**Kick-off: bookcase cabinet for living rooms**

Customers with a bare wall or an alcove want one tall bookcase cabinet that looks like part of the room's woodwork, not a loose piece pushed against the wall. We plan 800 a year, at a middle price.

**What it must hold**
- Three rows of books up to 250 mm high and 250 mm deep, with at least 800 mm of books in each.
- One open space for objects up to 500 mm tall.
- Closed storage on two levels, each at least 190 mm clear.
- 20 kg on every open level, with no more than 3 mm of sag after years of use. 12 kg on the upper closed level.

**Where it goes**
- Rooms 2600 mm high and alcoves 1300 mm wide.
- Masonry walls with skirting boards up to 20 mm thick. The front may stand at most 375 mm from the wall.
- Heated homes, with 40 to 65% relative humidity over the year.

**Safety**
- Small children will pull on it. It must not tip under a forward pull of 150 N at its top.

**Doors**
- Nothing may stick out from the closed front for people to catch on.
- A door opens with one hand and no more than 30 N, and swings to at least 95°.
- No gap round a door is wider than 4 mm, and no door binds at any season.

**Delivery and assembly**
- Two adults carry it upstairs and put it together with hand tools. It must come apart again for a house move.
- No single piece weighs over 20 kg, and the whole cabinet no more than 75 kg.

Processes and suppliers are open.

# The design

**What a tall, shallow box has to survive**

The compartments set the height. Three rows of 300 mm, an open niche of 555 and a cupboard of 501 need four 25 mm panels between them. With 115 mm of border above and below and 4 mm glides, that makes 2290 mm. The cabinet is put together lying down, so its diagonal must pass under the ceiling: √(2290² + 310²) = 2311 mm, against 2600.

I rate the open levels at 25 kg and the loose cupboard shelf at 15 kg, and I take 200 N as the pull at the middle of the top. All three are above what the brief asks.

**A border with something behind it**

A broad flat border on all four sides makes the cabinet look built in. The question is what carries it.

- Single sides at the outer edges leave a pocket 100 mm wide behind each 118 mm stile. Books disappear into it, and inset doors have no side to hinge on.
- Single sides at the opening leave 100 mm of stile overhanging, and an open recess in the flank.

I use hollow columns: an inner side, an outer side, three spacers and a stile in front. The opening is 934 mm wide and the cabinet 1170. The column holds 0.030 m³ of pine, or 15 kg at 500 kg/m³, so it can be glued at the factory and still be carried by one person. The outer side is 5 mm deeper than the inner one and hides the edge of the back and its screw heads.

**Shelves that stay straight**

The span is 934 mm and the panel 287 mm deep. For pine along the grain I take E = 9 GPa. Under 20 kg and its own weight, 229 N, a 25 mm panel sags 5FL³/384EI = 0.7 mm. I allow double for creep, so 1.4 mm. An 18 mm panel would reach 3.7 mm and fail.

Chipboard is the usual alternative. At about 2.5 GPa a 25 mm shelf sags more than 5 mm, and the same pieces at 650 kg/m³ bring the cabinet to about 85 kg. Pine sags less and brings it to about 68 kg, so all the woodwork but the back and doors is pine, edge-glued where it is wide.

A divider stands in the top row and another in the third, each 120 mm off centre. They keep shorter runs of books upright.

**Joints that come apart**

Each fixed panel has two cams and two 8 mm dowels at each end. The bolts pull the joint tight and the dowels take the weight. A loaded shelf puts 139 N on each end, or 70 N on a dowel. Screws driven through the sides would be simpler, but the hollow columns leave no room to drive them. Cams face up in the ceiling and top shelf, and down in the panels below, so none shows to eyes between 1.53 and 1.87 m above the floor.

The top rail and the plinth are one piece, turned over. Five cams and two dry dowels hold each.

The back is 3 mm MDF, screwed on all round to stop the carcass leaning. One sheet would be 2.1 m long and floppy to handle, so I split it into four, with joints behind fixed panels. A 4 mm gap lets one row of screws with 10 mm heads clamp both sheets.

**Doors without handles, and wood that moves**

With no handle allowed, a push latch has to bring the door out to the fingers. The doors lie 18 mm behind the border's face. The latch sits 367 mm from the hinge pin and the door's edge 446 mm, so 38 mm of plunger travel moves the edge 46 mm, which is 28 mm clear of the border. A 14 mm latch would move it 17 mm and leave it inside. The cup hinges have no spring, since a closing spring would fight the latch. They stop at 110°, where the door still clears the border by about 3 mm.

Pine doors would share stock with the rest, but with the grain upright the pair grows toward the middle by 2 x 431 x 0.25% = 2.2 mm for each 1% of moisture. A 3 mm gap at 10% moisture would close before 12%, about 65% humidity. A 7 mm gap would keep 2.7 mm there, but it breaks the 4 mm limit and opens to about 11 in a dry winter.

So the doors are 16 mm MDF, 462.75 x 495 mm, painted alike on both faces, which keeps them flat without battens. I take 0.05% of movement for each 1% of moisture, and a change of 3% between 40 and 65% humidity. The pair then moves 2 x 433 x 0.05% x 3 = 1.3 mm. A meeting gap set at 2.5 mm in any season stays between 1.2 and 3.8 mm. In height a door moves 0.7 mm, shared by the gaps above and below.

**Holding it to the wall**

150 N at 2.29 m is 344 Nm. A free-standing cabinet at the limits, 75 kg and 375 mm deep, resists with about 736 N x 0.19 m = 140 Nm. It has to be tied.

Two steel angles sit on the ceiling panel, hidden behind the top rail. Slots take a wall 0 to 25 mm behind the cabinet and 8 mm of height error either way. At 200 N in the middle each bracket takes about 103 N. A pull of 150 N at the end of the top rail is worse: the nearer bracket takes 150 x 935/700 x 2290/2228 = 206 N. With the wall screw at the top of its slot, the stress at the bend is 206 x 34.5 / (25 x 3²/6) = 190 MPa, against a yield of about 235 for mild steel.

**Making 800 a year**

That volume suits saws, drilling jigs and one router, with no special tooling. Panels come in 25, 18 and 16 mm. Sides, stiles, rails, dividers and plain spacers are sawn and drilled. The fixed panels share one end pattern, with cam bores routed from one face. Doors and the loose shelf are routed. Visible front edges are eased by 1.5 mm to hold the paint. The outer side, stile, rail and door each serve two places by being turned over.

Hinges, latches, strikes, cams, bolts, dowels, pins, glides, brackets, plugs, washers and screws are bought.

**Order of assembly**

1. The factory glues the columns, and the dividers' dowels into the dividers.
2. The buyer fits bolts and dowels, sets each divider between its two panels, and joins these, the cupboard top and the floor to the left column.
3. The right column goes on, then the top rail and plinth.
4. The carcass is squared and the four backs are screwed on.
5. The brackets go on the wall. The cabinet is raised, pushed back under them and screwed down from above.
6. Latch strip, latches, pins and loose shelf follow, and the doors last.

**Check against the brief**

- Room and alcove: met, 2311 mm of 2600 when raised and 1170 mm of 1300 wide.
- Distance from the wall: met, 335 mm of 375 at the most the slots allow. Their 25 mm covers a 20 mm skirting.
- Book rows: met, 300 mm high, 287 deep, and 909 mm of books beside a divider, against 250, 250 and 800.
- Tall space: met, 555 mm against 500.
- Closed levels of 190 mm: met, 237 mm below the shelf and 217 above it, under the latches, with the shelf on its middle pin holes. One hole higher leaves only 185 above it.
- Load and sag: met by calculation, 1.4 mm of 3 at 20 kg. The loose shelf rests on four pins rated at 15 kg each, and sags 2.6 mm under 12 kg.
- Mass: met for the heaviest piece, 15 kg of 20. The whole, 68 kg of 75, isn't certain, since pine at 560 kg/m³ would reach the limit. A top density must be agreed with the supplier.
- Pull of 150 N: to be tested. The brackets stay below yield, but the plugs depend on the wall.
- Nothing sticking out: met, with no handles and the doors 18 mm behind the border.
- Opening force: to be tested. I expect 10 to 25 N.
- Door swing: met, 110° against 95°.
- Door gaps: met by calculation at the hinges, 3 mm of 4, and above and below, at most 3.4. Where the doors meet, 3.8 isn't proven, as it rests on an assumed movement and exact setting. The MDF's movement must be measured, and the setting matched to the season.
- No binding: met by calculation, with 1.2 mm left at the tightest. Above the doors, sag and swelling leave 3 - 1.4 - 0.4 = 1.2 mm too.
- Hand tools and taking apart: met for the cabinet, where the buyer glues no carcass joint. The two holes in the wall need a masonry drill, which the client must be asked to allow.
- Price: not costed. Materials, bought parts and labour must be priced before release.

**Weak spots still open**

- Empty, untied and with its doors open, the cabinet tips at about 671 N x 0.127 m / 2.29 m = 37 N. It must not be used untied, and a label and the instructions have to say so.
- Screw friction holds the brackets along their slots. If it slips, the slot ends stop the cabinet within 25 mm. Each bracket still needs a round hole for a third screw to lock it.
- The glides don't adjust, so an uneven floor needs shims, to be added to the pack.

design.py (build123d, millimetres) builds the pieces and their assembly, and ends with product, the parts list, where each made piece names the folder of its shop programs. Its other words: bodies: what moves as one, the first standing still; joins: how the copies of a body hold; joints: a tree, each at 0 in the pose drawn; holds_by: the pair that keeps a setting, or hand, or load; stops: copies that meet at the end of a range; followers: pushed along until they touch; order: each copy with the way it comes from, and how far; show: about six seconds of the product at work; stands: false if it is held, hung or bolted down; mounted: what a wall, door or bench holds; carries: the load of its use; yearly: how many are made in a year; spec: the ratings, loads, sizes and flows of such a product.

FILE: design.py
"""Flat-pack pine wall cabinet: a boxed surround, open shelves and a push-to-open cupboard."""
from math import ceil, cos, degrees, radians, sin

from build123d import *


# Carcass. Wide pine pieces are cut from edge-glued panel; y = 0 is the carcass's front edge, behind the surround.
HEIGHT, WIDTH = 2290, 1170
DEPTH = 310
THICK, BOARD, THIN = 25, 18, 16  # fixed panels; sides, surround and cupboard shelf; doors and strip
EASE = 1.5
STILE_W, RAIL_H = 118, 115
ROW_H, NICHE_H, BAY_H = 300, 555, 237  # clear heights: upper rows, niche, under the cupboard shelf
DIVIDER_X = 120
BACK_T, BACK_LAP, BACK_JOINT = 3, 17, 4  # sheets of the back, their lap on the inner sides, the screws' gap between two
GLIDE_D, GLIDE_H, GLIDE_WEB, GLIDE_IN, GLIDE_X = 18, 4, 3, 12, 560  # under the four sides and the plinth's ends
STRIP_W, STRIP_Y = 70, 30  # latch strip's width and set-back
LOOSE_PLAY = 2  # at each end of the strip, the spacers and the cupboard shelf
NOTCH_W, NOTCH_L, NOTCH_H = 6, 12, 5  # the cupboard shelf drops over its pins, so it can't slide out

# Doors
DOOR_GAP = 3  # at the hinge side, above and below
MEET_GAP = 2.5  # the two MDF doors move by 0.4 for each 1% of moisture, so it stays between 1.2 and 3.8
DOOR_OPEN = {"left": 89, "right": 94}
HINGE_Z, LATCH_X = 165, 80

# Fixings
DOWEL_D, DOWEL_L, DOWEL_FACE, DOWEL_EDGE = 8, 30, 12, 20  # dowel, and its depths in a face and an edge
CAM_D, CAM_H, CAM_BORE, CAM_AXIS, CAM_B, CAM_TURN = 15, 13, 13.5, 9, 34, 85  # 15 mm cam for bolt 34, its bolt 9 under the cam face
BOLT_D, BOLT_THREAD, BOLT_HOLE, BOLT_REACH = 6.2, 11, 8, 30
SYSTEM_D, SYSTEM_DEPTH, PITCH, FIRST = 5, 12, 32, 37  # System 32 holes
PILOT_D, PILOT_DEPTH, PILOT_DEEP, CLEAR_D, HEAD_D = 2.4, 12, 20, 4, 7  # for 3.5 mm wood screws
SMALL_SCREW, SMALL_PILOT_D, SMALL_CLEAR_D, SMALL_HEAD_D = 20, 2, 3.4, 6  # for the 3 mm screws of back and glides
CUP_SCREW, PLATE_SCREW, LATCH_SCREW, LONG_SCREW = 13, 16, 16, 35  # lengths
TIP_ROOM = 1  # a pilot runs on past its screw
BOLT_Y = (FIRST, FIRST + 6 * PITCH)
DOWEL_Y = (FIRST + PITCH, FIRST + 7 * PITCH)
PIN_Y = (THIN + FIRST, THIN + FIRST + 6 * PITCH)
SPACER_DOWEL_Y = (FIRST + 4 * PITCH, FIRST + 6 * PITCH)  # close together, so that the sides can swell
END_DOWEL_Y = (FIRST + PITCH, FIRST + 3 * PITCH)  # the same in an end spacer, near its cam
RAIL_BOLT_X, STILE_DOWEL_Z = (-350, 0, 350), (-900, -300, 300, 900)
STRIP_SCREW_X = (-380, -150, 150, 380)
BACK_SCREW_X, BACK_SCREW_END, BACK_SCREW_PITCH, BACK_HEAD_D, BACK_HEAD_H = (-300, 0, 300), 40, 300, 10, 2

# Wall anchor: two slotted angle brackets on the ceiling panel
SKIRTING, REACH = 18, 25  # the wall's distance behind the sides as drawn, and the most that the slot allows
BRACKET_X, BRACKET_L, BRACKET_H, BRACKET_W, BRACKET_T = 350, 100, 50, 25, 3
BRACKET_SCREW_Y, BRACKET_SCREW, BRACKET_PILOT, BRACKET_SLOT = (230, 255), 22, 3, 4.5
WALL_HOLE_Z, WALL_SLOT, WALL_SLIDE = 28, 6.5, 16  # the upright slot takes up errors of floor and drilling
WALL_SCREW, WASHER_T, PLUG_D, PLUG_L, PLUG_RIM = 50, 1, 8, 40, 11

# 35 mm slide-on cup hinge for inset doors: x from the side's face, y from the shut door's front
CUP_D, CUP_PLAY, CUP_H, CUP_BORE = 35, 0.5, 11.5, 12.5
CUP_X, CUP_SCREW_X, CUP_SCREWS, FLANGE_T = 26.5, 32.5, 48, 2
PIVOT_X, PIVOT_Y, ARM_W, HINGE_MAX = 20, 7.5, 16, 110
SEAT_L, SEAT_W, SEAT_H = 38, 12, 12  # the mounting plate's seat for the arm
ARM_SCREW, ARM_SCREW_Y, HINGE_SET = 8, 14, 4  # M4 clamp screw; length of the slots for depth and height
# Screw-on push latch 80 x 34: its spring and heart-shaped track lie inside the holder
LATCH_L, LATCH_H, LATCH_T, LATCH_HOLES, LATCH_HOLE_X = 80, 13, 2.5, 24, 28
PLUNGER_D, PLUNGER_L, PLUNGER_OUT, LATCH_PRESS, LATCH_TRAVEL, STRIKE_T = 6.5, 52, 2.5, 1.8, 38, 1

OPEN_W = WIDTH - 2 * STILE_W
SIDE_H = HEIGHT - GLIDE_H
STILE_H = SIDE_H - 2 * RAIL_H
OUTER_D = DEPTH - BOARD
PANEL_D = OUTER_D - BACK_T - BACK_HEAD_H
SPACER_W = STILE_W - 2 * BOARD
COLUMN_X = (WIDTH - STILE_W) / 2
SIDE_X = (STILE_W - BOARD) / 2  # from a column's middle
Z_MIDDLE = GLIDE_H + SIDE_H / 2
Z_FLOOR, Z_CEILING = GLIDE_H + RAIL_H, HEIGHT - RAIL_H
Z_SHELF = [Z_CEILING + THICK / 2 - row * (ROW_H + THICK) for row in (1, 2, 3)]
Z_CUPBOARD = Z_SHELF[2] - NICHE_H - 1.5 * THICK
Z_DOOR = (Z_FLOOR + Z_CUPBOARD) / 2
Z_SPACER = (STILE_H + RAIL_H - THICK) / 2 + CAM_AXIS  # from a column's middle: an end spacer's bolt meets the middle of its rail
DOOR_W, DOOR_H = (OPEN_W - MEET_GAP) / 2 - DOOR_GAP, Z_CUPBOARD - Z_FLOOR - 2 * DOOR_GAP
LOOSE_L, LOOSE_D = OPEN_W - 2 * LOOSE_PLAY, PANEL_D - STRIP_Y - LOOSE_PLAY
HANDS = {"left": -1, "right": 1}
OVER = Rot(0, 180, 0)
HUNG = (Align.CENTER, Align.CENTER, Align.MAX)
X, Y, Z = Vector(1, 0, 0), Vector(0, 1, 0), Vector(0, 0, 1)


def at(x, y, z, way, x_way=None):
    """A fixing's place, with its axis along way."""
    return Plane((x, y, z), x_dir=x_way, z_dir=way).location


def on(places, fixings):
    return [place * fixing for place in places for fixing in fixings]


def of(hand, places):
    return [place for place in places if place.position.X * HANDS[hand] > 0]


def inner(places):
    """Those of a column's fixings that go into its inner side."""
    return [place for place in places if abs(place.position.X) < COLUMN_X]


def outer(places):
    return [place for place in places if abs(place.position.X) > COLUMN_X]


def spread(low, high):
    """Heights of the screws along the end of a back sheet."""
    length = high - low - 2 * BACK_SCREW_END
    steps = ceil(length / BACK_SCREW_PITCH)
    return [round(low + BACK_SCREW_END + k * length / steps) for k in range(steps + 1)]


# Where the pieces lie. Cams face up above eye level, and down below it.
CEILING = Pos(0, 0, Z_CEILING + THICK / 2)
UPPER_SHELVES = [Pos(0, 0, Z_SHELF[0]), Pos(0, 0, Z_SHELF[1]) * OVER]
LOWER_SHELF = Pos(0, 0, Z_SHELF[2]) * OVER
CUPBOARD_TOP = Pos(0, 0, Z_CUPBOARD + THICK / 2) * OVER
FLOOR = Pos(0, 0, Z_FLOOR - THICK / 2) * OVER
PANELS = [CEILING, *UPPER_SHELVES, LOWER_SHELF, CUPBOARD_TOP, FLOOR]
DIVIDERS = [Pos(x, 0, z + (THICK + ROW_H) / 2) for x, z in ((DIVIDER_X, Z_SHELF[0]), (-DIVIDER_X, Z_SHELF[2]))]
FACE_RAILS = [Pos(0, 0, Z_CEILING), Pos(0, 0, Z_FLOOR) * OVER]
COLUMNS = [Pos(-COLUMN_X, 0, Z_MIDDLE), Pos(COLUMN_X, 0, Z_MIDDLE) * OVER]
END_SPACERS = on(COLUMNS, [Pos(0, 0, Z_SPACER), OVER * Pos(0, 0, Z_SPACER)])
OUTER_SIDES = on(COLUMNS, [Pos(-SIDE_X, 0, 0)])
INNER_SIDE = {hand: Pos(s * (OPEN_W + BOARD) / 2, 0, Z_MIDDLE) for hand, s in HANDS.items()}
# The back's four sheets, from lower to upper edge; their joints lie behind fixed panels
BACK_ENDS = [Z_FLOOR - THICK, *[z + s * BACK_JOINT / 2 for z in (Z_CUPBOARD + THICK / 2, Z_SHELF[2], Z_SHELF[1]) for s in (-1, 1)], Z_CEILING + THICK]
SHEETS = dict(zip(("Cupboard back", "Back", "Row back", "Top back"), zip(BACK_ENDS[::2], BACK_ENDS[1::2])))
BACKS = {name: Pos(0, PANEL_D, low) for name, (low, _) in SHEETS.items()}
STRIP = Pos(0, STRIP_Y, Z_CUPBOARD - THIN / 2) * OVER
JAMB = {"left": Pos(-OPEN_W / 2, 0, Z_DOOR), "right": Pos(OPEN_W / 2, 0, Z_DOOR) * OVER}
SWUNG = [JAMB[hand] * Pos(PIVOT_X, PIVOT_Y) * Rot(0, 0, -DOOR_OPEN[hand]) * Pos(-PIVOT_X, -PIVOT_Y) for hand in HANDS]
HINGES = [Pos(0, 0, -HINGE_Z), Pos(0, 0, HINGE_Z)]
LATCHES = [at(s * LATCH_X, THIN + STRIKE_T + PLUNGER_OUT, Z_CUPBOARD - THIN, -Z, -Y) for s in (-1, 1)]
STRIKES = [door * at(OPEN_W / 2 - LATCH_X, THIN, s * (Z_DOOR - Z_CUPBOARD + THIN + LATCH_H / 2), Y) for door, s in zip(SWUNG, (-1, 1))]
BRACKETS = [Pos(x, OUTER_D + SKIRTING, Z_CEILING + THICK) for x in (-BRACKET_X, BRACKET_X)]


# Fixings, each in its own piece. Bolts and dowels point into the piece that is bored in its edge.
def end_bolts(ys):
    return [at(s * OPEN_W / 2, y, THICK / 2 - CAM_AXIS, -s * X, Z) for s in (-1, 1) for y in ys]


def end_dowels(ys, length=OPEN_W):
    return [at(s * length / 2, y, 0, -s * X) for s in (-1, 1) for y in ys]


CAM_SEAT = at(CAM_AXIS, 0, CAM_B, X, -Z)  # from its bolt
FRONT_BOLT = at(0, 0, THICK / 2 - CAM_AXIS, Y, Z)
FRONT_BOLTS = [Pos(x, 0, 0) * FRONT_BOLT for x in RAIL_BOLT_X]
SPACER_DOWELS, END_DOWELS = end_dowels(SPACER_DOWEL_Y, SPACER_W), end_dowels(END_DOWEL_Y, SPACER_W)
STILE_DOWELS = [at(x, 0, z, Y) for x in (-SIDE_X, SIDE_X) for z in STILE_DOWEL_Z]
RAIL_DOWELS = [at(s * (OPEN_W + BOARD) / 2, 0, RAIL_H / 2, Y) for s in (-1, 1)]
DIVIDER_DOWELS = [at(0, y, s * ROW_H / 2, -s * Z) for s in (-1, 1) for y in DOWEL_Y]
CUP_HOLES = [at(CUP_SCREW_X, THIN + FLANGE_T, s * CUP_SCREWS / 2, Y) for s in (-1, 1)]
PLATE_HOLES = [at(FLANGE_T, THIN + FIRST, s * PITCH / 2, X) for s in (-1, 1)]
ARM_HOLE = at(SEAT_H + FLANGE_T, THIN + FIRST + ARM_SCREW_Y, 0, X)
STRIP_HOLES = [Pos(x, STRIP_W / 2, THIN / 2) for x in STRIP_SCREW_X]
PANEL_SCREWS = [at(x, PANEL_D + BACK_T, 0, Y) for x in BACK_SCREW_X]
WALL_HOLE = at(0, 0, WALL_HOLE_Z, -Y)  # on the wall's face
LATCH_SLOTS = [Pos(-LATCH_HOLE_X, s * LATCH_HOLES / 2, LATCH_T) for s in (-1, 1)]

# The same in the cabinet
SIDE_BOLTS = on(PANELS, end_bolts(BOLT_Y))
RAIL_BOLTS = on([CEILING, FLOOR], FRONT_BOLTS) + on(END_SPACERS, [FRONT_BOLT])
TOP_BOLTS, PLINTH_BOLTS = ([bolt for bolt in RAIL_BOLTS if s * (bolt.position.Z - Z_MIDDLE) > 0] for s in (1, -1))
BOLTS = SIDE_BOLTS + RAIL_BOLTS
SIDE_DOWELS = on(PANELS, end_dowels(DOWEL_Y))
COLUMN_DOWELS = on(COLUMNS, SPACER_DOWELS) + on(END_SPACERS, END_DOWELS)
FRONT_DOWELS = on(COLUMNS, STILE_DOWELS) + on(FACE_RAILS, RAIL_DOWELS)
DOWELS = SIDE_DOWELS + COLUMN_DOWELS + FRONT_DOWELS + on(DIVIDERS, DIVIDER_DOWELS)
PINS = [at(s * OPEN_W / 2, y, Z_FLOOR + BAY_H + NOTCH_H - SYSTEM_D / 2, -s * X) for s in (-1, 1) for y in PIN_Y]
PLATE_SCREWS = on(on(JAMB.values(), HINGES), PLATE_HOLES)
SIDE_GLIDES = [Pos(s * (COLUMN_X + x), y, GLIDE_H) for s in (-1, 1)
               for x, y in ((-SIDE_X, GLIDE_IN), (-SIDE_X, PANEL_D - GLIDE_IN), (SIDE_X, PANEL_D - GLIDE_IN))]
PLINTH_GLIDES = [Pos(s * GLIDE_X, -BOARD / 2, GLIDE_H) for s in (-1, 1)]
GLIDES = SIDE_GLIDES + PLINTH_GLIDES
GLIDE_HOLE = at(0, 0, -GLIDE_WEB, -Z)
SIDE_SCREWS = [at(side.position.X, PANEL_D + BACK_T, z, Y) for side in INNER_SIDE.values() for ends in SHEETS.values() for z in spread(*ends)]
BACK_SCREWS = SIDE_SCREWS + on(PANELS, PANEL_SCREWS)  # in a joint, one wide head clamps both sheets
BRACKET_SCREWS = [Pos(x, y, Z_CEILING + THICK + BRACKET_T) for x in (-BRACKET_X, BRACKET_X) for y in BRACKET_SCREW_Y]


def eased(width, thickness):
    """Section of a board, from its front edge backward, with the two front corners eased."""
    t = thickness / 2
    return [(0, t - EASE), (0, EASE - t), (EASE, -t), (width, -t), (width, t), (EASE, t)]


def square(width, thickness):
    return [(0, thickness / 2), (0, -thickness / 2), (width, -thickness / 2), (width, thickness / 2)]


def bore(places, d, depth, piece=Location()):
    """Blind holes at places; piece is where the piece lies among them."""
    with Locations(*on([piece.inverse()], places)):
        Hole(d / 2, depth)


def bore_for_cams(bolts):
    bore(on(bolts, [CAM_SEAT]), CAM_D, CAM_BORE)
    bore(bolts, BOLT_HOLE, BOLT_REACH)


def panel_blank(section):
    """A fixed panel, its cam face up, with two cams and two dowels at each end."""
    with BuildPart() as panel:
        with BuildSketch(Plane.YZ):
            Polygon(*section(PANEL_D, THICK), align=None)
        extrude(amount=OPEN_W / 2, both=True)
        bore_for_cams(end_bolts(BOLT_Y))
        bore(end_dowels(DOWEL_Y), DOWEL_D, DOWEL_EDGE)
        bore(PANEL_SCREWS, SMALL_PILOT_D, SMALL_SCREW + TIP_ROOM)
    return panel.part


def divider_holes(face):
    return [Pos(DIVIDER_X, y, face * THICK / 2) for y in DOWEL_Y]


def make_ceiling():
    with BuildPart() as ceiling:
        add(panel_blank(square))
        bore_for_cams(FRONT_BOLTS)
        bore(divider_holes(-1), DOWEL_D, DOWEL_FACE)
        bore(BRACKET_SCREWS, BRACKET_PILOT, BRACKET_SCREW + TIP_ROOM, CEILING)
    return ceiling.part


def make_upper_shelf():
    with BuildPart() as shelf:
        add(panel_blank(eased))
        bore(divider_holes(1), DOWEL_D, DOWEL_FACE)
    return shelf.part


def make_lower_shelf():
    with BuildPart() as shelf:
        add(panel_blank(eased))
        bore(divider_holes(-1), DOWEL_D, DOWEL_FACE)
    return shelf.part


def make_cupboard_top():
    with BuildPart() as top:
        add(panel_blank(eased))
        bore([Pos(x, STRIP_Y + STRIP_W / 2, THICK / 2) for x in STRIP_SCREW_X], PILOT_D, PILOT_DEEP)
    return top.part


def make_cupboard_floor():
    with BuildPart() as floor:
        add(panel_blank(square))
        bore_for_cams(FRONT_BOLTS)
    return floor.part


def make_divider():
    with BuildPart() as divider:
        with BuildSketch(Plane.YX):
            Polygon(*eased(PANEL_D, THICK), align=None)
        extrude(amount=ROW_H / 2, both=True)
        bore(DIVIDER_DOWELS, DOWEL_D, DOWEL_EDGE)
    return divider.part


def inner_side(hand):
    place = INNER_SIDE[hand]
    with BuildPart() as side:
        with BuildSketch(Plane.YX):
            Polygon(*square(PANEL_D, BOARD), align=None)
        extrude(amount=SIDE_H / 2, both=True)
        bore(of(hand, SIDE_BOLTS), SYSTEM_D, SYSTEM_DEPTH, place)
        bore(of(hand, SIDE_DOWELS + COLUMN_DOWELS), DOWEL_D, DOWEL_FACE, place)
        bore(of(hand, FRONT_DOWELS), DOWEL_D, DOWEL_EDGE, place)
        bore(on([Pos(0, 0, k * PITCH) for k in (-1, 0, 1)], of(hand, PINS)), SYSTEM_D, SYSTEM_DEPTH, place)
        bore(of(hand, PLATE_SCREWS), PILOT_D, PLATE_SCREW + TIP_ROOM, place)
        bore(of(hand, SIDE_SCREWS + on(inner(SIDE_GLIDES), [GLIDE_HOLE])), SMALL_PILOT_D, SMALL_SCREW + TIP_ROOM, place)
    return side.part


def make_left_inner_side():
    return inner_side("left")


def make_right_inner_side():
    return inner_side("right")


def make_outer_side():  # one serves both hands
    with BuildPart() as side:
        with BuildSketch(Plane.YX):
            Polygon(*square(OUTER_D, BOARD), align=None)
        extrude(amount=SIDE_H / 2, both=True)
        bore(of("left", outer(COLUMN_DOWELS)), DOWEL_D, DOWEL_FACE, OUTER_SIDES[0])
        bore(of("left", outer(FRONT_DOWELS)), DOWEL_D, DOWEL_EDGE, OUTER_SIDES[0])
        for glide, place in zip(outer(SIDE_GLIDES), OUTER_SIDES):
            bore([glide * GLIDE_HOLE], SMALL_PILOT_D, SMALL_SCREW + TIP_ROOM, place)
    return side.part


def spacer_blank(its_dowels):
    with BuildPart() as spacer:
        with Locations((0, PANEL_D / 2, 0)):
            Box(SPACER_W, PANEL_D - 2 * LOOSE_PLAY, THICK)
        bore(its_dowels, DOWEL_D, DOWEL_EDGE)
    return spacer.part


def make_column_spacer():
    return spacer_blank(SPACER_DOWELS)


def make_end_spacer():  # its cam draws the end of a face rail against both sides of the column
    with BuildPart() as spacer:
        add(spacer_blank(END_DOWELS))
        bore_for_cams([FRONT_BOLT])
    return spacer.part


def make_stile():
    with BuildPart() as stile:
        with BuildSketch(Plane.YX.shift_origin((0, -BOARD, 0))):
            Polygon(*eased(BOARD, STILE_W), align=None)
        extrude(amount=STILE_H / 2, both=True)
        bore(STILE_DOWELS, DOWEL_D, DOWEL_FACE)
    return stile.part


def make_face_rail():
    """The top rail and, turned over, the plinth."""
    with BuildPart() as rail:
        with BuildSketch(Plane.YZ.shift_origin((0, -BOARD, RAIL_H / 2))):
            Polygon(*eased(BOARD, RAIL_H), align=None)
        extrude(amount=WIDTH / 2, both=True)
        bore(RAIL_DOWELS, DOWEL_D, DOWEL_FACE)
        bore(TOP_BOLTS, SYSTEM_D, SYSTEM_DEPTH, FACE_RAILS[0])
        bore(on(PLINTH_GLIDES, [GLIDE_HOLE]), SMALL_PILOT_D, SMALL_SCREW + TIP_ROOM, FACE_RAILS[1])
    return rail.part


def back_sheet(name):
    low, high = SHEETS[name]
    with BuildPart() as sheet:
        with BuildSketch(Plane.YX):
            Polygon(*square(BACK_T, OPEN_W + 2 * BACK_LAP), align=None)
        extrude(amount=high - low, dir=Z)
        bore([screw for screw in BACK_SCREWS if low < screw.position.Z < high], SMALL_CLEAR_D, BACK_T, BACKS[name])
    return sheet.part


def make_cupboard_back():
    return back_sheet("Cupboard back")


def make_back():
    return back_sheet("Back")


def make_row_back():
    return back_sheet("Row back")


def make_top_back():
    return back_sheet("Top back")


def make_latch_strip():
    with BuildPart() as strip:
        with BuildSketch(Plane.YZ):
            Polygon(*eased(STRIP_W, THIN), align=None)
        extrude(amount=LOOSE_L / 2, both=True)
        with Locations(*STRIP_HOLES):
            CounterSinkHole(CLEAR_D / 2, HEAD_D / 2, counter_sink_angle=90)
        bore(on(LATCHES, LATCH_SLOTS), PILOT_D, LATCH_T + THIN, STRIP)
    return strip.part


def make_cupboard_shelf():
    with BuildPart() as shelf:
        with BuildSketch(Plane.YZ):
            Polygon(*eased(LOOSE_D, BOARD), align=None)
        extrude(amount=LOOSE_L / 2, both=True)
        with BuildSketch(Plane.XY.offset(-BOARD / 2)):  # notches for the pins
            with Locations(*[(s * LOOSE_L / 2, y - STRIP_Y) for s in (-1, 1) for y in PIN_Y]):
                SlotOverall(2 * NOTCH_L, NOTCH_W)
        extrude(amount=NOTCH_H, mode=Mode.SUBTRACT)
    return shelf.part


def make_door():
    """One door serves both hands."""
    with BuildPart() as door:
        with Locations((DOOR_GAP + DOOR_W / 2, THIN / 2, 0)):
            Box(DOOR_W, THIN, DOOR_H)
        chamfer(door.edges() - door.edges().filter_by(Axis.Y), EASE)
        bore(on(HINGES, [at(CUP_X, THIN, 0, Y)]), CUP_D, CUP_BORE)
        bore(on(HINGES, CUP_HOLES), PILOT_D, FLANGE_T + PILOT_DEPTH)
    return door.part


# Bought parts
def turned(*profile):
    with BuildPart() as part:
        with BuildSketch(Plane.XZ):
            Polygon(*profile, align=None)
        revolve(axis=Axis.Z)
    return part.part


def make_wood_screw(length, d):
    return turned((0, 0), (0, -length), (d / 2, 1.2 * d - length), (d / 2, -d / 2), (d, 0))


def make_pan_screw(length, d):
    return turned((0, -length), (d / 2, 0.8 * d - length), (d / 2, 0), (0.95 * d, 0), (0.95 * d, 0.5 * d), (0.65 * d, 0.8 * d), (0, 0.8 * d))


def make_back_screw():
    return turned((0, -SMALL_SCREW), (1.5, 3.5 - SMALL_SCREW), (1.5, 0), (BACK_HEAD_D / 2, 0), (BACK_HEAD_D / 2, 0.8), (2.5, BACK_HEAD_H), (0, BACK_HEAD_H))

def make_arm_screw():
    return turned((0, -ARM_SCREW), (2, -ARM_SCREW), (2, 0), (4, 0), (4, 2), (2.6, 3.1), (0, 3.1))


def make_washer():
    return turned((2.65, 0), (7.5, 0), (7.5, WASHER_T), (2.65, WASHER_T))


def make_glide():
    with BuildPart() as glide:
        Cylinder(GLIDE_D / 2, GLIDE_H, align=HUNG)
        chamfer(glide.edges().sort_by(Axis.Z)[0], 1)
        with Locations(GLIDE_HOLE):
            CounterSinkHole(SMALL_CLEAR_D / 2, SMALL_HEAD_D / 2, counter_sink_angle=90)
    return glide.part


def make_dowel():
    with BuildPart() as dowel:
        Cylinder(DOWEL_D / 2, DOWEL_L)
        chamfer(dowel.edges().filter_by(GeomType.CIRCLE), 1)
        with PolarLocations(DOWEL_D / 2, 16, start_angle=360 / 32):  # flutes
            Hole(0.4, DOWEL_L)
    return dowel.part


def make_shelf_pin():
    r = SYSTEM_D / 2
    return turned((0, -9.5), (r, -9.5), (r, 0), (3.5, 0), (3.5, 1.5), (r, 1.5), (r, 10.5), (0, 10.5))


def make_cam_bolt():
    return turned((0, -BOLT_THREAD), (BOLT_D / 2, 2 - BOLT_THREAD), (BOLT_D / 2, 0), (3.75, 0), (3.75, 1.5), (3, 1.5), (3, 25),
                  (2, 26), (2, 29.9), (3.4, 30.4), (3.4, 31.6), (2.6, 32.4), (0, 32.4))


def make_cam():
    with BuildPart() as cam:
        Cylinder(CAM_D / 2, CAM_H, align=HUNG)
        with Locations((1.1, 0, -3)):  # off-centre track that draws in the bolt's head
            Cylinder(5, CAM_H, align=HUNG, mode=Mode.SUBTRACT)
        with BuildSketch(Plane.XZ):  # slot for the bolt's neck
            with Locations((CAM_D / 2, -CAM_AXIS)):
                Rectangle(10, 4.6)
        revolve(axis=Axis.Z, revolution_arc=200, mode=Mode.SUBTRACT)
        with Locations((CAM_D / 2, 0, 3.7 - CAM_AXIS)):  # mouth
            Box(CAM_D, 7.4, CAM_H, align=HUNG, mode=Mode.SUBTRACT)
        with PolarLocations(0, 2, angular_range=180):  # cross slot
            Box(7.5, 1.3, 2.2, align=HUNG, mode=Mode.SUBTRACT)
    return cam.part


def make_hinge_plate():
    with BuildPart() as plate:
        with BuildSketch(Plane.YZ):  # wings, slotted to set the door's height
            with Locations((THIN + FIRST, 0)):
                SlotOverall(PITCH + 18, 14, rotation=90)
                with GridLocations(0, PITCH, 1, 2):
                    SlotCenterToCenter(HINGE_SET, CLEAR_D, rotation=90, mode=Mode.SUBTRACT)
        extrude(amount=FLANGE_T)
        chamfer([edge for mouth in plate.faces().sort_by(Axis.X)[-1].inner_wires() for edge in mouth.edges()], (HEAD_D - CLEAR_D) / 2)
        with Locations((SEAT_H / 2, THIN + FIRST, 0)):
            Box(SEAT_H, SEAT_L, SEAT_W)
        bore([ARM_HOLE], 4, SEAT_H + FLANGE_T)  # M4
    return plate.part


def make_hinge_arm():
    def stop(y):  # the neck's edge, on which the cup's flange lands when the door is wide open
        a = radians(HINGE_MAX)
        return PIVOT_X + (THIN + FLANGE_T - PIVOT_Y - (y - PIVOT_Y) * cos(a)) / sin(a), y

    roof = SEAT_H + FLANGE_T
    with BuildPart() as arm:
        with Locations((roof - SEAT_H / 4, THIN + FIRST, 0)):  # channel that slides over the plate's seat
            Box(SEAT_H / 2, SEAT_L + 8, ARM_W)
        with Locations((SEAT_H / 2, THIN + FIRST, 0)):
            Box(SEAT_H, SEAT_L + 8, SEAT_W + 0.2, mode=Mode.SUBTRACT)
        with BuildSketch(Plane.YZ.offset(roof)):  # slot that sets the door's depth
            with Locations((ARM_HOLE.position.Y, 0)):
                SlotCenterToCenter(HINGE_SET, 4.5)
        extrude(amount=-FLANGE_T, mode=Mode.SUBTRACT)
        with Locations(at(roof, THIN + FIRST - 4, 0, X)):  # head of the screw that sets the side gap
            Cylinder(3.2, 1.6)
        with BuildSketch():  # neck, cranked round the door's edge
            Polygon((PIVOT_X, 6), (35, 6), (42, 28), (roof, 42), (roof, 30), stop(26), stop(9), (PIVOT_X, 9), align=None)
            with Locations((PIVOT_X, PIVOT_Y)):
                Circle(2)
                Circle(1.03, mode=Mode.SUBTRACT)
        extrude(amount=ARM_W / 2, both=True)
    return arm.part


def make_hinge_cup():
    with BuildPart() as cup:
        with BuildSketch(Plane.XZ.offset(-THIN)):  # flange
            with Locations((CUP_X, 0)):
                Circle(CUP_D / 2 + 1.2)
            with Locations((CUP_SCREW_X, 0)):
                SlotOverall(CUP_SCREWS + 14, 13, rotation=90)
        extrude(amount=-FLANGE_T)
        with Locations(*CUP_HOLES):
            CounterSinkHole(CLEAR_D / 2, HEAD_D / 2, counter_sink_angle=90)
        with Locations(at(CUP_X, THIN, 0, Y)):
            Cylinder((CUP_D - CUP_PLAY) / 2, CUP_H, align=HUNG)
            Hole((CUP_D - CUP_PLAY) / 2 - 0.6, CUP_H - 0.6)
        with Locations((PIVOT_X, PIVOT_Y)):  # pin, with a cheek at each side of the neck
            Cylinder(2.6, 29)
            Cylinder(2.6, ARM_W + 0.2, mode=Mode.SUBTRACT)
            Cylinder(1, 29)
    return cup.part


def make_latch_holder():
    with BuildPart() as holder:
        with BuildSketch(Plane.YZ):
            with Locations((0, LATCH_H / 2)):
                Circle(LATCH_H / 2)
            Rectangle(LATCH_H, LATCH_H / 2, align=(Align.CENTER, Align.MIN))
        extrude(amount=-LATCH_L)
        with BuildSketch():  # flange, slotted to set the release gap
            with Locations((-LATCH_HOLE_X, 0)):
                RectangleRounded(24, 34, 4)
                with GridLocations(0, LATCH_HOLES, 1, 2):
                    SlotOverall(7, CLEAR_D, mode=Mode.SUBTRACT)
        extrude(amount=LATCH_T)
        bore([at(0, 0, LATCH_H / 2, X)], PLUNGER_D + 0.2, PLUNGER_L - PLUNGER_OUT + LATCH_PRESS)
    return holder.part


def make_latch_plunger():
    with BuildPart() as plunger:
        with Locations(at(PLUNGER_OUT, 0, LATCH_H / 2, X)):
            Cylinder(PLUNGER_D / 2, PLUNGER_L, align=HUNG)
        chamfer(plunger.edges().sort_by(Axis.X)[-1], 0.4)
    return plunger.part


def make_strike():
    return turned((0, 0), (7.5, 0), (7.5, STRIKE_T), (0, STRIKE_T))


def make_wall_bracket():  # anchors the cabinet to the wall against tipping
    front, rear = BRACKET_SCREW_Y
    with BuildPart() as bracket:
        with BuildSketch(Plane.YZ) as section:
            Rectangle(BRACKET_L, BRACKET_T, align=(Align.MAX, Align.MIN))
            Rectangle(BRACKET_T, BRACKET_H, align=(Align.MAX, Align.MIN))
            fillet(section.vertices().sort_by_distance((0, 0))[0], 2 * BRACKET_T)
            fillet(section.vertices().sort_by_distance((-BRACKET_T, BRACKET_T))[0], BRACKET_T)
        extrude(amount=BRACKET_W / 2, both=True)
        with BuildSketch():
            with Locations((0, (front + rear - REACH) / 2 - OUTER_D)):
                SlotCenterToCenter(rear - front + REACH, BRACKET_SLOT, rotation=90)
        with BuildSketch(Plane.XZ):
            with Locations((0, WALL_HOLE_Z)):
                SlotCenterToCenter(WALL_SLIDE, WALL_SLOT, rotation=90)
        extrude(amount=BRACKET_T, mode=Mode.SUBTRACT)
    return bracket.part


def make_wall_plug():
    return turned((1.7, 0), (1.7, -PLUG_L), (PLUG_D / 2 - 1, -PLUG_L), (PLUG_D / 2, 3 - PLUG_L), (PLUG_D / 2, -1.5), (PLUG_RIM / 2, 0))


if __name__ == "__main__":
    stile, outer_side, spacer, end_spacer, face_rail = make_stile(), make_outer_side(), make_column_spacer(), make_end_spacer(), make_face_rail()
    upper_shelf, divider, door = make_upper_shelf(), make_divider(), make_door()
    dowel, bolt, cam, pin, glide, bracket = make_dowel(), make_cam_bolt(), make_cam(), make_shelf_pin(), make_glide(), make_wall_bracket()
    arm, cup, holder, plunger, strike = make_hinge_arm(), make_hinge_cup(), make_latch_holder(), make_latch_plunger(), make_strike()
    plate, arm_screw, back_screw, washer = make_hinge_plate(), make_arm_screw(), make_back_screw(), make_washer()
    cup_screw, plate_screw, long_screw = (make_wood_screw(length, 3.5) for length in (CUP_SCREW, PLATE_SCREW, LONG_SCREW))
    small_screw, latch_screw = make_wood_screw(SMALL_SCREW, 3), make_pan_screw(LATCH_SCREW, 3.5)
    bracket_screw, wall_screw, plug = make_pan_screw(BRACKET_SCREW, 4.2), make_pan_screw(WALL_SCREW, 4.8), make_wall_plug()
    assembly = Compound(children=[
        INNER_SIDE["left"] * make_left_inner_side(),  # Left inner side-1
        INNER_SIDE["right"] * make_right_inner_side(),  # Right inner side-1
        *[place * outer_side for place in OUTER_SIDES],  # Outer side
        *[place * spacer for place in COLUMNS],  # Column spacer
        *[place * end_spacer for place in END_SPACERS],  # End spacer
        *[place * stile for place in COLUMNS],  # Stile
        *[place * face_rail for place in FACE_RAILS],  # Face rail
        CEILING * make_ceiling(),  # Ceiling-1
        *[place * upper_shelf for place in UPPER_SHELVES],  # Upper shelf
        LOWER_SHELF * make_lower_shelf(),  # Lower shelf-1
        CUPBOARD_TOP * make_cupboard_top(),  # Cupboard top-1
        FLOOR * make_cupboard_floor(),  # Cupboard floor-1
        *[place * divider for place in DIVIDERS],  # Divider
        BACKS["Cupboard back"] * make_cupboard_back(),  # Cupboard back-1
        BACKS["Back"] * make_back(),  # Back-1
        BACKS["Row back"] * make_row_back(),  # Row back-1
        BACKS["Top back"] * make_top_back(),  # Top back-1
        STRIP * make_latch_strip(),  # Latch strip-1
        Pos(0, STRIP_Y, Z_FLOOR + BAY_H + BOARD / 2) * make_cupboard_shelf(),  # Cupboard shelf-1
        *[place * door for place in SWUNG],  # Door
        *[place * plate for place in on(JAMB.values(), HINGES)],  # Hinge plate
        *[place * arm for place in on(JAMB.values(), HINGES)],  # Hinge arm
        *[place * cup for place in on(SWUNG, HINGES)],  # Hinge cup
        *[place * holder for place in LATCHES],  # Latch holder
        *[place * Pos(LATCH_TRAVEL, 0, 0) * plunger for place in LATCHES],  # Latch plunger
        *[place * strike for place in STRIKES],  # Strike
        *[place * Pos(0, 0, (DOWEL_EDGE - DOWEL_FACE) / 2) * dowel for place in DOWELS],  # Dowel
        *[place * bolt for place in BOLTS],  # Cam bolt
        *[place * CAM_SEAT * Rot(0, 0, -CAM_TURN) * cam for place in BOLTS],  # Cam
        *[place * pin for place in PINS],  # Shelf pin
        *[place * glide for place in GLIDES],  # Glide
        *[place * bracket for place in BRACKETS],  # Wall bracket
        *[place * plate_screw for place in PLATE_SCREWS],  # Plate screw
        *[place * ARM_HOLE * arm_screw for place in on(JAMB.values(), HINGES)],  # Arm screw
        *[place * cup_screw for place in on(on(SWUNG, HINGES), CUP_HOLES)],  # Cup screw
        *[place * long_screw for place in on([STRIP], STRIP_HOLES)],  # Strip screw
        *[place * back_screw for place in BACK_SCREWS],  # Back screw
        *[place * GLIDE_HOLE * small_screw for place in GLIDES],  # Glide screw
        *[place * latch_screw for place in on(LATCHES, LATCH_SLOTS)],  # Latch screw
        *[place * bracket_screw for place in BRACKET_SCREWS],  # Bracket screw
        *[place * WALL_HOLE * plug for place in BRACKETS],  # Wall plug
        *[place * WALL_HOLE * Pos(0, 0, BRACKET_T) * washer for place in BRACKETS],  # Wall washer
        *[place * WALL_HOLE * Pos(0, 0, BRACKET_T + WASHER_T) * wall_screw for place in BRACKETS],  # Wall screw
    ])


def copies(piece, count, start=0):
    return [f"{piece}-{start + k + 1}" for k in range(count)]


def named(piece, some, every):
    return [f"{piece}-{every.index(place) + 1}" for place in some]


def put(names, way, travel):
    return {"put": names, "from": way, "travel": travel}


def dowels(places, way):
    return put(named("Dowel", places, DOWELS), way, DOWEL_L)


def lock(bolts):
    # The cams sit in their panels before the joint is closed, and are only turned now
    seats = [Plane(place) for place in on(bolts, [CAM_SEAT])]
    return [put([name], seat.z_dir, 20) | {"turn": {"at": seat.origin, "axis": seat.z_dir, "angle": CAM_TURN}}
            for name, seat in zip(named("Cam", bolts, BOLTS), seats)]


def glides(places):
    return [put(named("Glide", places, GLIDES), -Z, 25), put(named("Glide screw", places, GLIDES), -Z, 30)]


def spacers(k):
    """A column's spacers, each with its dowels."""
    ends = {f"End spacer-{n + 1}": on([END_SPACERS[n]], END_DOWELS) for n in (2 * k, 2 * k + 1)}
    return {f"Column spacer-{k + 1}": on([COLUMNS[k]], SPACER_DOWELS)} | ends


def column_steps(k, hand):
    out, places = HANDS[hand] * X, of(hand, COLUMN_DOWELS)
    return {"group": f"{hand} column", "steps": [
        {"put": [f"{hand.title()} inner side-1"]},
        dowels(inner(places), out), put(list(spacers(k)), out, 40), dowels(outer(places), out), put([f"Outer side-{k + 1}"], out, 40),
        dowels(of(hand, FRONT_DOWELS), -Y), put([f"Stile-{k + 1}"], -Y, 40), *glides(of(hand, SIDE_GLIDES)),
        put(named("Cam bolt", of(hand, SIDE_BOLTS), BOLTS), -out, 25), dowels(of(hand, SIDE_DOWELS), -out)]}


def glued(places, piece):
    return [[dowel, piece, "glue"] for dowel in named("Dowel", places, DOWELS)]


def column_joins(k, hand):
    """Each column is glued at the factory; all that the buyer joins is dry, and comes apart again."""
    stile, places = f"Stile-{k + 1}", of(hand, COLUMN_DOWELS + FRONT_DOWELS)
    joins = glued(on([COLUMNS[k]], STILE_DOWELS), stile)
    for side, its_dowels in ((f"Outer side-{k + 1}", outer(places)), (f"{hand.title()} inner side-1", inner(places))):
        joins += [[stile, side, "glue"], *glued(its_dowels, side)]
    for name, its_dowels in spacers(k).items():
        joins += glued(its_dowels, name)
    return joins


def row_steps(k, below, above):
    places = on([DIVIDERS[k]], DIVIDER_DOWELS)
    return {"group": f"row {k + 1}", "steps": [
        {"put": [f"Divider-{k + 1}"]}, dowels(places[:2], -Z), dowels(places[2:], Z), put([below], -Z, 40), put([above], Z, 40)]}


def rail_steps(k, bolts, feet=()):
    return [{"group": f"rail {k}", "steps": [{"put": [f"Face rail-{k}"]}, put(named("Cam bolt", bolts, BOLTS), Y, 25), *feet]},
            put([f"@rail {k}"], -Y, 60), *lock(bolts)]


def anchor_steps(k):
    """The bracket is screwed to the wall first, and the raised cabinet is pushed back under it."""
    return [{"group": f"anchor {k}", "steps": [
        {"put": [f"Wall plug-{k}"]}, *[put([f"Wall {part}-{k}"], -Y, 60) for part in ("bracket", "washer", "screw")]]},
        put([f"@anchor {k}"], Y, BRACKET_L), put(copies("Bracket screw", 2, 2 * k - 2), Z, 35)]


def door_steps(k, hand):
    back, inward = Plane(SWUNG[k]).y_dir, -HANDS[hand] * X
    return [{"group": f"{hand} door", "steps": [
        {"put": [f"Door-{k + 1}"]},
        *[put([f"Hinge cup-{2 * k + n}", f"Hinge arm-{2 * k + n}"], back, 60) for n in (1, 2)],
        put(copies("Cup screw", 4, 4 * k), back, 25), put([f"Strike-{k + 1}"], back, 20)]},
        put(copies("Hinge plate", 2, 2 * k), inward, 30), put(copies("Plate screw", 4, 4 * k), inward, 30),
        put([f"@{hand} door"], -Y, 150), {"put": copies("Arm screw", 2, 2 * k), "path": [150 * inward, -600 * Y]}]


PAINT = "#cdc4b2 paint"
HINGE = {"bought": "concealed cup hinge 35 mm, slide-on, inset, unsprung, 110 deg", "material": "mild steel", "finish": "nickel-plated steel"}
LATCH = {"bought": "screw-on magnetic push latch 80 x 34, 38 mm travel"}
OVERPRESS = degrees(LATCH_PRESS / (OPEN_W / 2 - LATCH_X - PIVOT_X + PLUNGER_D / 2))
AJAR = degrees(LATCH_TRAVEL / (OPEN_W / 2 - LATCH_X - PIVOT_X))
PINE = ["Left inner side", "Right inner side", "Outer side", "Column spacer", "End spacer", "Stile", "Face rail", "Ceiling", "Upper shelf",
        "Lower shelf", "Cupboard top", "Cupboard floor", "Divider", "Latch strip", "Cupboard shelf"]


def doors_at(angle, seconds):
    return {"move": {f"{hand} door": angle - DOOR_OPEN[hand] for hand in HANDS}, "seconds": seconds}


product = {
    "name": "Pine wall cabinet",
    "yearly": 800,

    "pieces": {
        **{name: {"folder": name.lower().replace(" ", "_"), "material": "pine" if name in PINE else "MDF", "finish": PAINT} for name in [*PINE, "Door", *SHEETS]},
        "Hinge plate": {"bought": "mounting plate for slide-on concealed hinge, holes 32", "material": "zinc", "finish": "nickel", "grams": 18,
                        "threads": [{"male": False, "d": 4, "pitch": 0.7, "from": [0, ARM_HOLE.position.Y, 0], "to": [SEAT_H, ARM_HOLE.position.Y, 0]}]},
        "Hinge arm": HINGE | {"grams": 34},
        "Hinge cup": HINGE | {"grams": 19},
        "Latch holder": LATCH | {"material": "ABS", "finish": "black plastic", "grams": 11},
        "Latch plunger": LATCH | {"material": "acetal (POM)", "finish": "dark grey plastic", "grams": 3.2},
        "Strike": {"bought": "self-adhesive strike plate 15 x 1", "material": "mild steel", "finish": "zinc steel", "grams": 1.3},
        "Dowel": {"bought": "wood dowel 8 x 30, beech, fluted", "material": "beech", "finish": "beech", "grams": 1},
        "Cam bolt": {"bought": "cam connector bolt 34, wood thread, 5 mm hole, for 15 mm cam", "material": "zinc steel", "finish": "zinc steel",
                     "grams": 8.7, "threads": [{"male": True, "d": BOLT_D, "pitch": -2.2, "from": [0, 0, 0], "to": [0, 0, -BOLT_THREAD]}]},
        "Cam": {"bought": "cabinet cam fitting 15 x 13, board 18, for bolt 24 or 34, zinc", "material": "zinc", "finish": "zinc", "grams": 7.9},
        "Shelf pin": {"bought": "shelf support pin 5 x 20, steel, 15 kg", "material": "mild steel", "finish": "nickel", "grams": 3.3},
        "Glide": {"bought": "screw-on furniture glide 18 x 4", "material": "HDPE", "finish": PAINT.replace("paint", "plastic"), "grams": 1},
        "Wall bracket": {"bought": "slotted angle bracket 100 x 50 x 25 x 3", "material": "mild steel", "finish": "zinc steel", "grams": 75},
        "Wall washer": {"bought": "large or penny washer ISO7093 M5, 15 x 1, zinc steel", "material": "mild steel", "finish": "zinc steel", "grams": 1.2},
        "Wall plug": {"bought": "nylon wall plug 8 x 40, with rim", "material": "PA6", "finish": "grey plastic", "grams": 1.5},
        "Plate screw": {"bought": "WOOD 3.5x16"},
        "Arm screw": {"bought": "ISO7045 M4x8"},
        "Cup screw": {"bought": "WOOD 3.5x13"},
        "Strip screw": {"bought": "WOOD 3.5x35"},
        "Back screw": {"bought": "back panel wood screw 3 x 20, flange head 10", "material": "zinc steel", "finish": "zinc steel", "grams": 1.6,
                       "threads": [{"male": True, "d": 3, "pitch": -1.35, "from": [0, 0, 0], "to": [0, 0, -SMALL_SCREW]}]},
        "Glide screw": {"bought": "WOOD 3x20"},
        "Latch screw": {"bought": "TAPPING 3.5x16"},
        "Bracket screw": {"bought": "TAPPING 4.2x22"},
        "Wall screw": {"bought": "TAPPING 4.8x50"},
    },
    "bodies": {
        "carcass": ["Left inner side-1"],
        **{f"{hand} door": [f"Door-{k + 1}", f"Strike-{k + 1}",
                            *copies("Hinge cup", 2, 2 * k), *copies("Cup screw", 4, 4 * k)] for k, hand in enumerate(HANDS)},
        **{f"{hand} plunger": [f"Latch plunger-{k + 1}"] for k, hand in enumerate(HANDS)},
    },
    "joins": [
        *[join for k, hand in enumerate(HANDS) for join in column_joins(k, hand)],
        *[join for k in (0, 1) for join in glued(on([DIVIDERS[k]], DIVIDER_DOWELS), f"Divider-{k + 1}")],
        *[[f"Strike-{k}", f"Door-{k}", "glue"] for k in (1, 2)],
        *[["Cupboard shelf-1", name, "rests"] for name in copies("Shelf pin", 4)],
    ],
    "joints": [
        *[{"name": f"{hand} door", "type": "hinge", "on": "carcass", "moves": f"{hand} door", "at": (JAMB[hand] * Pos(PIVOT_X, PIVOT_Y)).position,
           "axis": s * Z, "range": [-DOOR_OPEN[hand] - OVERPRESS, HINGE_MAX - DOOR_OPEN[hand]]} for hand, s in HANDS.items()],
        *[{"name": f"{hand} latch", "type": "slide", "on": "carcass", "moves": f"{hand} plunger", "at": (latch * Pos(0, 0, LATCH_H / 2)).position,
           "axis": -Y, "range": [-LATCH_TRAVEL - LATCH_PRESS, 0], "holds_by": [f"Latch holder-{k + 1}", f"Latch plunger-{k + 1}"]}
          for k, (hand, latch) in enumerate(zip(HANDS, LATCHES))],
    ],
    "stops": [
        *[{"joint": f"{hand} door", "at": HINGE_MAX - DOOR_OPEN[hand], "between": [f"Hinge cup-{2 * k + 1}", f"Hinge arm-{2 * k + 1}"]} for k, hand in enumerate(HANDS)],
        # Pressed home, the door bears on the plunger, and the plunger on the floor of its holder.
        *[{"joint": f"{hand} door", "at": -DOOR_OPEN[hand] - OVERPRESS, "between": [f"Strike-{k + 1}", f"Latch plunger-{k + 1}"]} for k, hand in enumerate(HANDS)],
    ],
    "followers": [{"joint": f"{hand} latch", "between": [f"Latch plunger-{k + 1}", f"Strike-{k + 1}"], "toward": 1} for k, hand in enumerate(HANDS)],
    "order": [
        *[column_steps(k, hand) for k, hand in enumerate(HANDS)],
        row_steps(0, "Upper shelf-1", "Ceiling-1"), row_steps(1, "Lower shelf-1", "Upper shelf-2"),
        {"put": ["@left column"]},
        put(["@row 1"], X, 60), put(["@row 2"], X, 60), put(["Cupboard top-1", "Cupboard floor-1"], X, 60),
        *lock(of("left", SIDE_BOLTS)),
        put(["@right column"], X, 60), *lock(of("right", SIDE_BOLTS)),
        *rail_steps(1, TOP_BOLTS), *rail_steps(2, PLINTH_BOLTS, glides(PLINTH_GLIDES)),
        put([f"{name}-1" for name in SHEETS], Y, 30), put(copies("Back screw", len(BACK_SCREWS)), Y, 30),
        *anchor_steps(1), *anchor_steps(2),
        put(["Latch strip-1"], -Y, 150), put(copies("Strip screw", 4), -Z, 45),
        *[put([f"Latch holder-{k}", f"Latch plunger-{k}"], -Y, 150) for k in (1, 2)], put(copies("Latch screw", 4), -Z, 25),
        put(copies("Shelf pin", 2), X, 20), put(copies("Shelf pin", 2, 2), -X, 20),
        {"put": ["Cupboard shelf-1"], "path": [10 * Z, -DEPTH * Y]},
        *[step for k, hand in enumerate(HANDS) for step in door_steps(k, hand)],
    ],
    "show": [doors_at(0, 1.8), doors_at(0, 0.6), doors_at(-OVERPRESS, 0.4), doors_at(AJAR, 0.4), doors_at(HINGE_MAX, 1.8),
             {"move": {"left door": 0, "right door": 0}, "seconds": 1}],
    "carries": [*[{"on": [name], "newtons": 250} for name in ("Upper shelf-1", "Upper shelf-2", "Lower shelf-1", "Cupboard top-1", "Cupboard floor-1")],
                {"on": ["Cupboard shelf-1"], "newtons": 150}],
    # The glides rest on the floor and bear its weight; the wall holds the two plugs against tipping. It must not be used untied.
    "stands": False, "mounted": copies("Wall plug", 2),
    "spec": {"size": [WIDTH, None, HEIGHT], "grams": 68000,
             "loads": [{"on": name, "newtons": 200, "way": -Y} for name in ("Upper shelf-1", "Face rail-1")]},
}
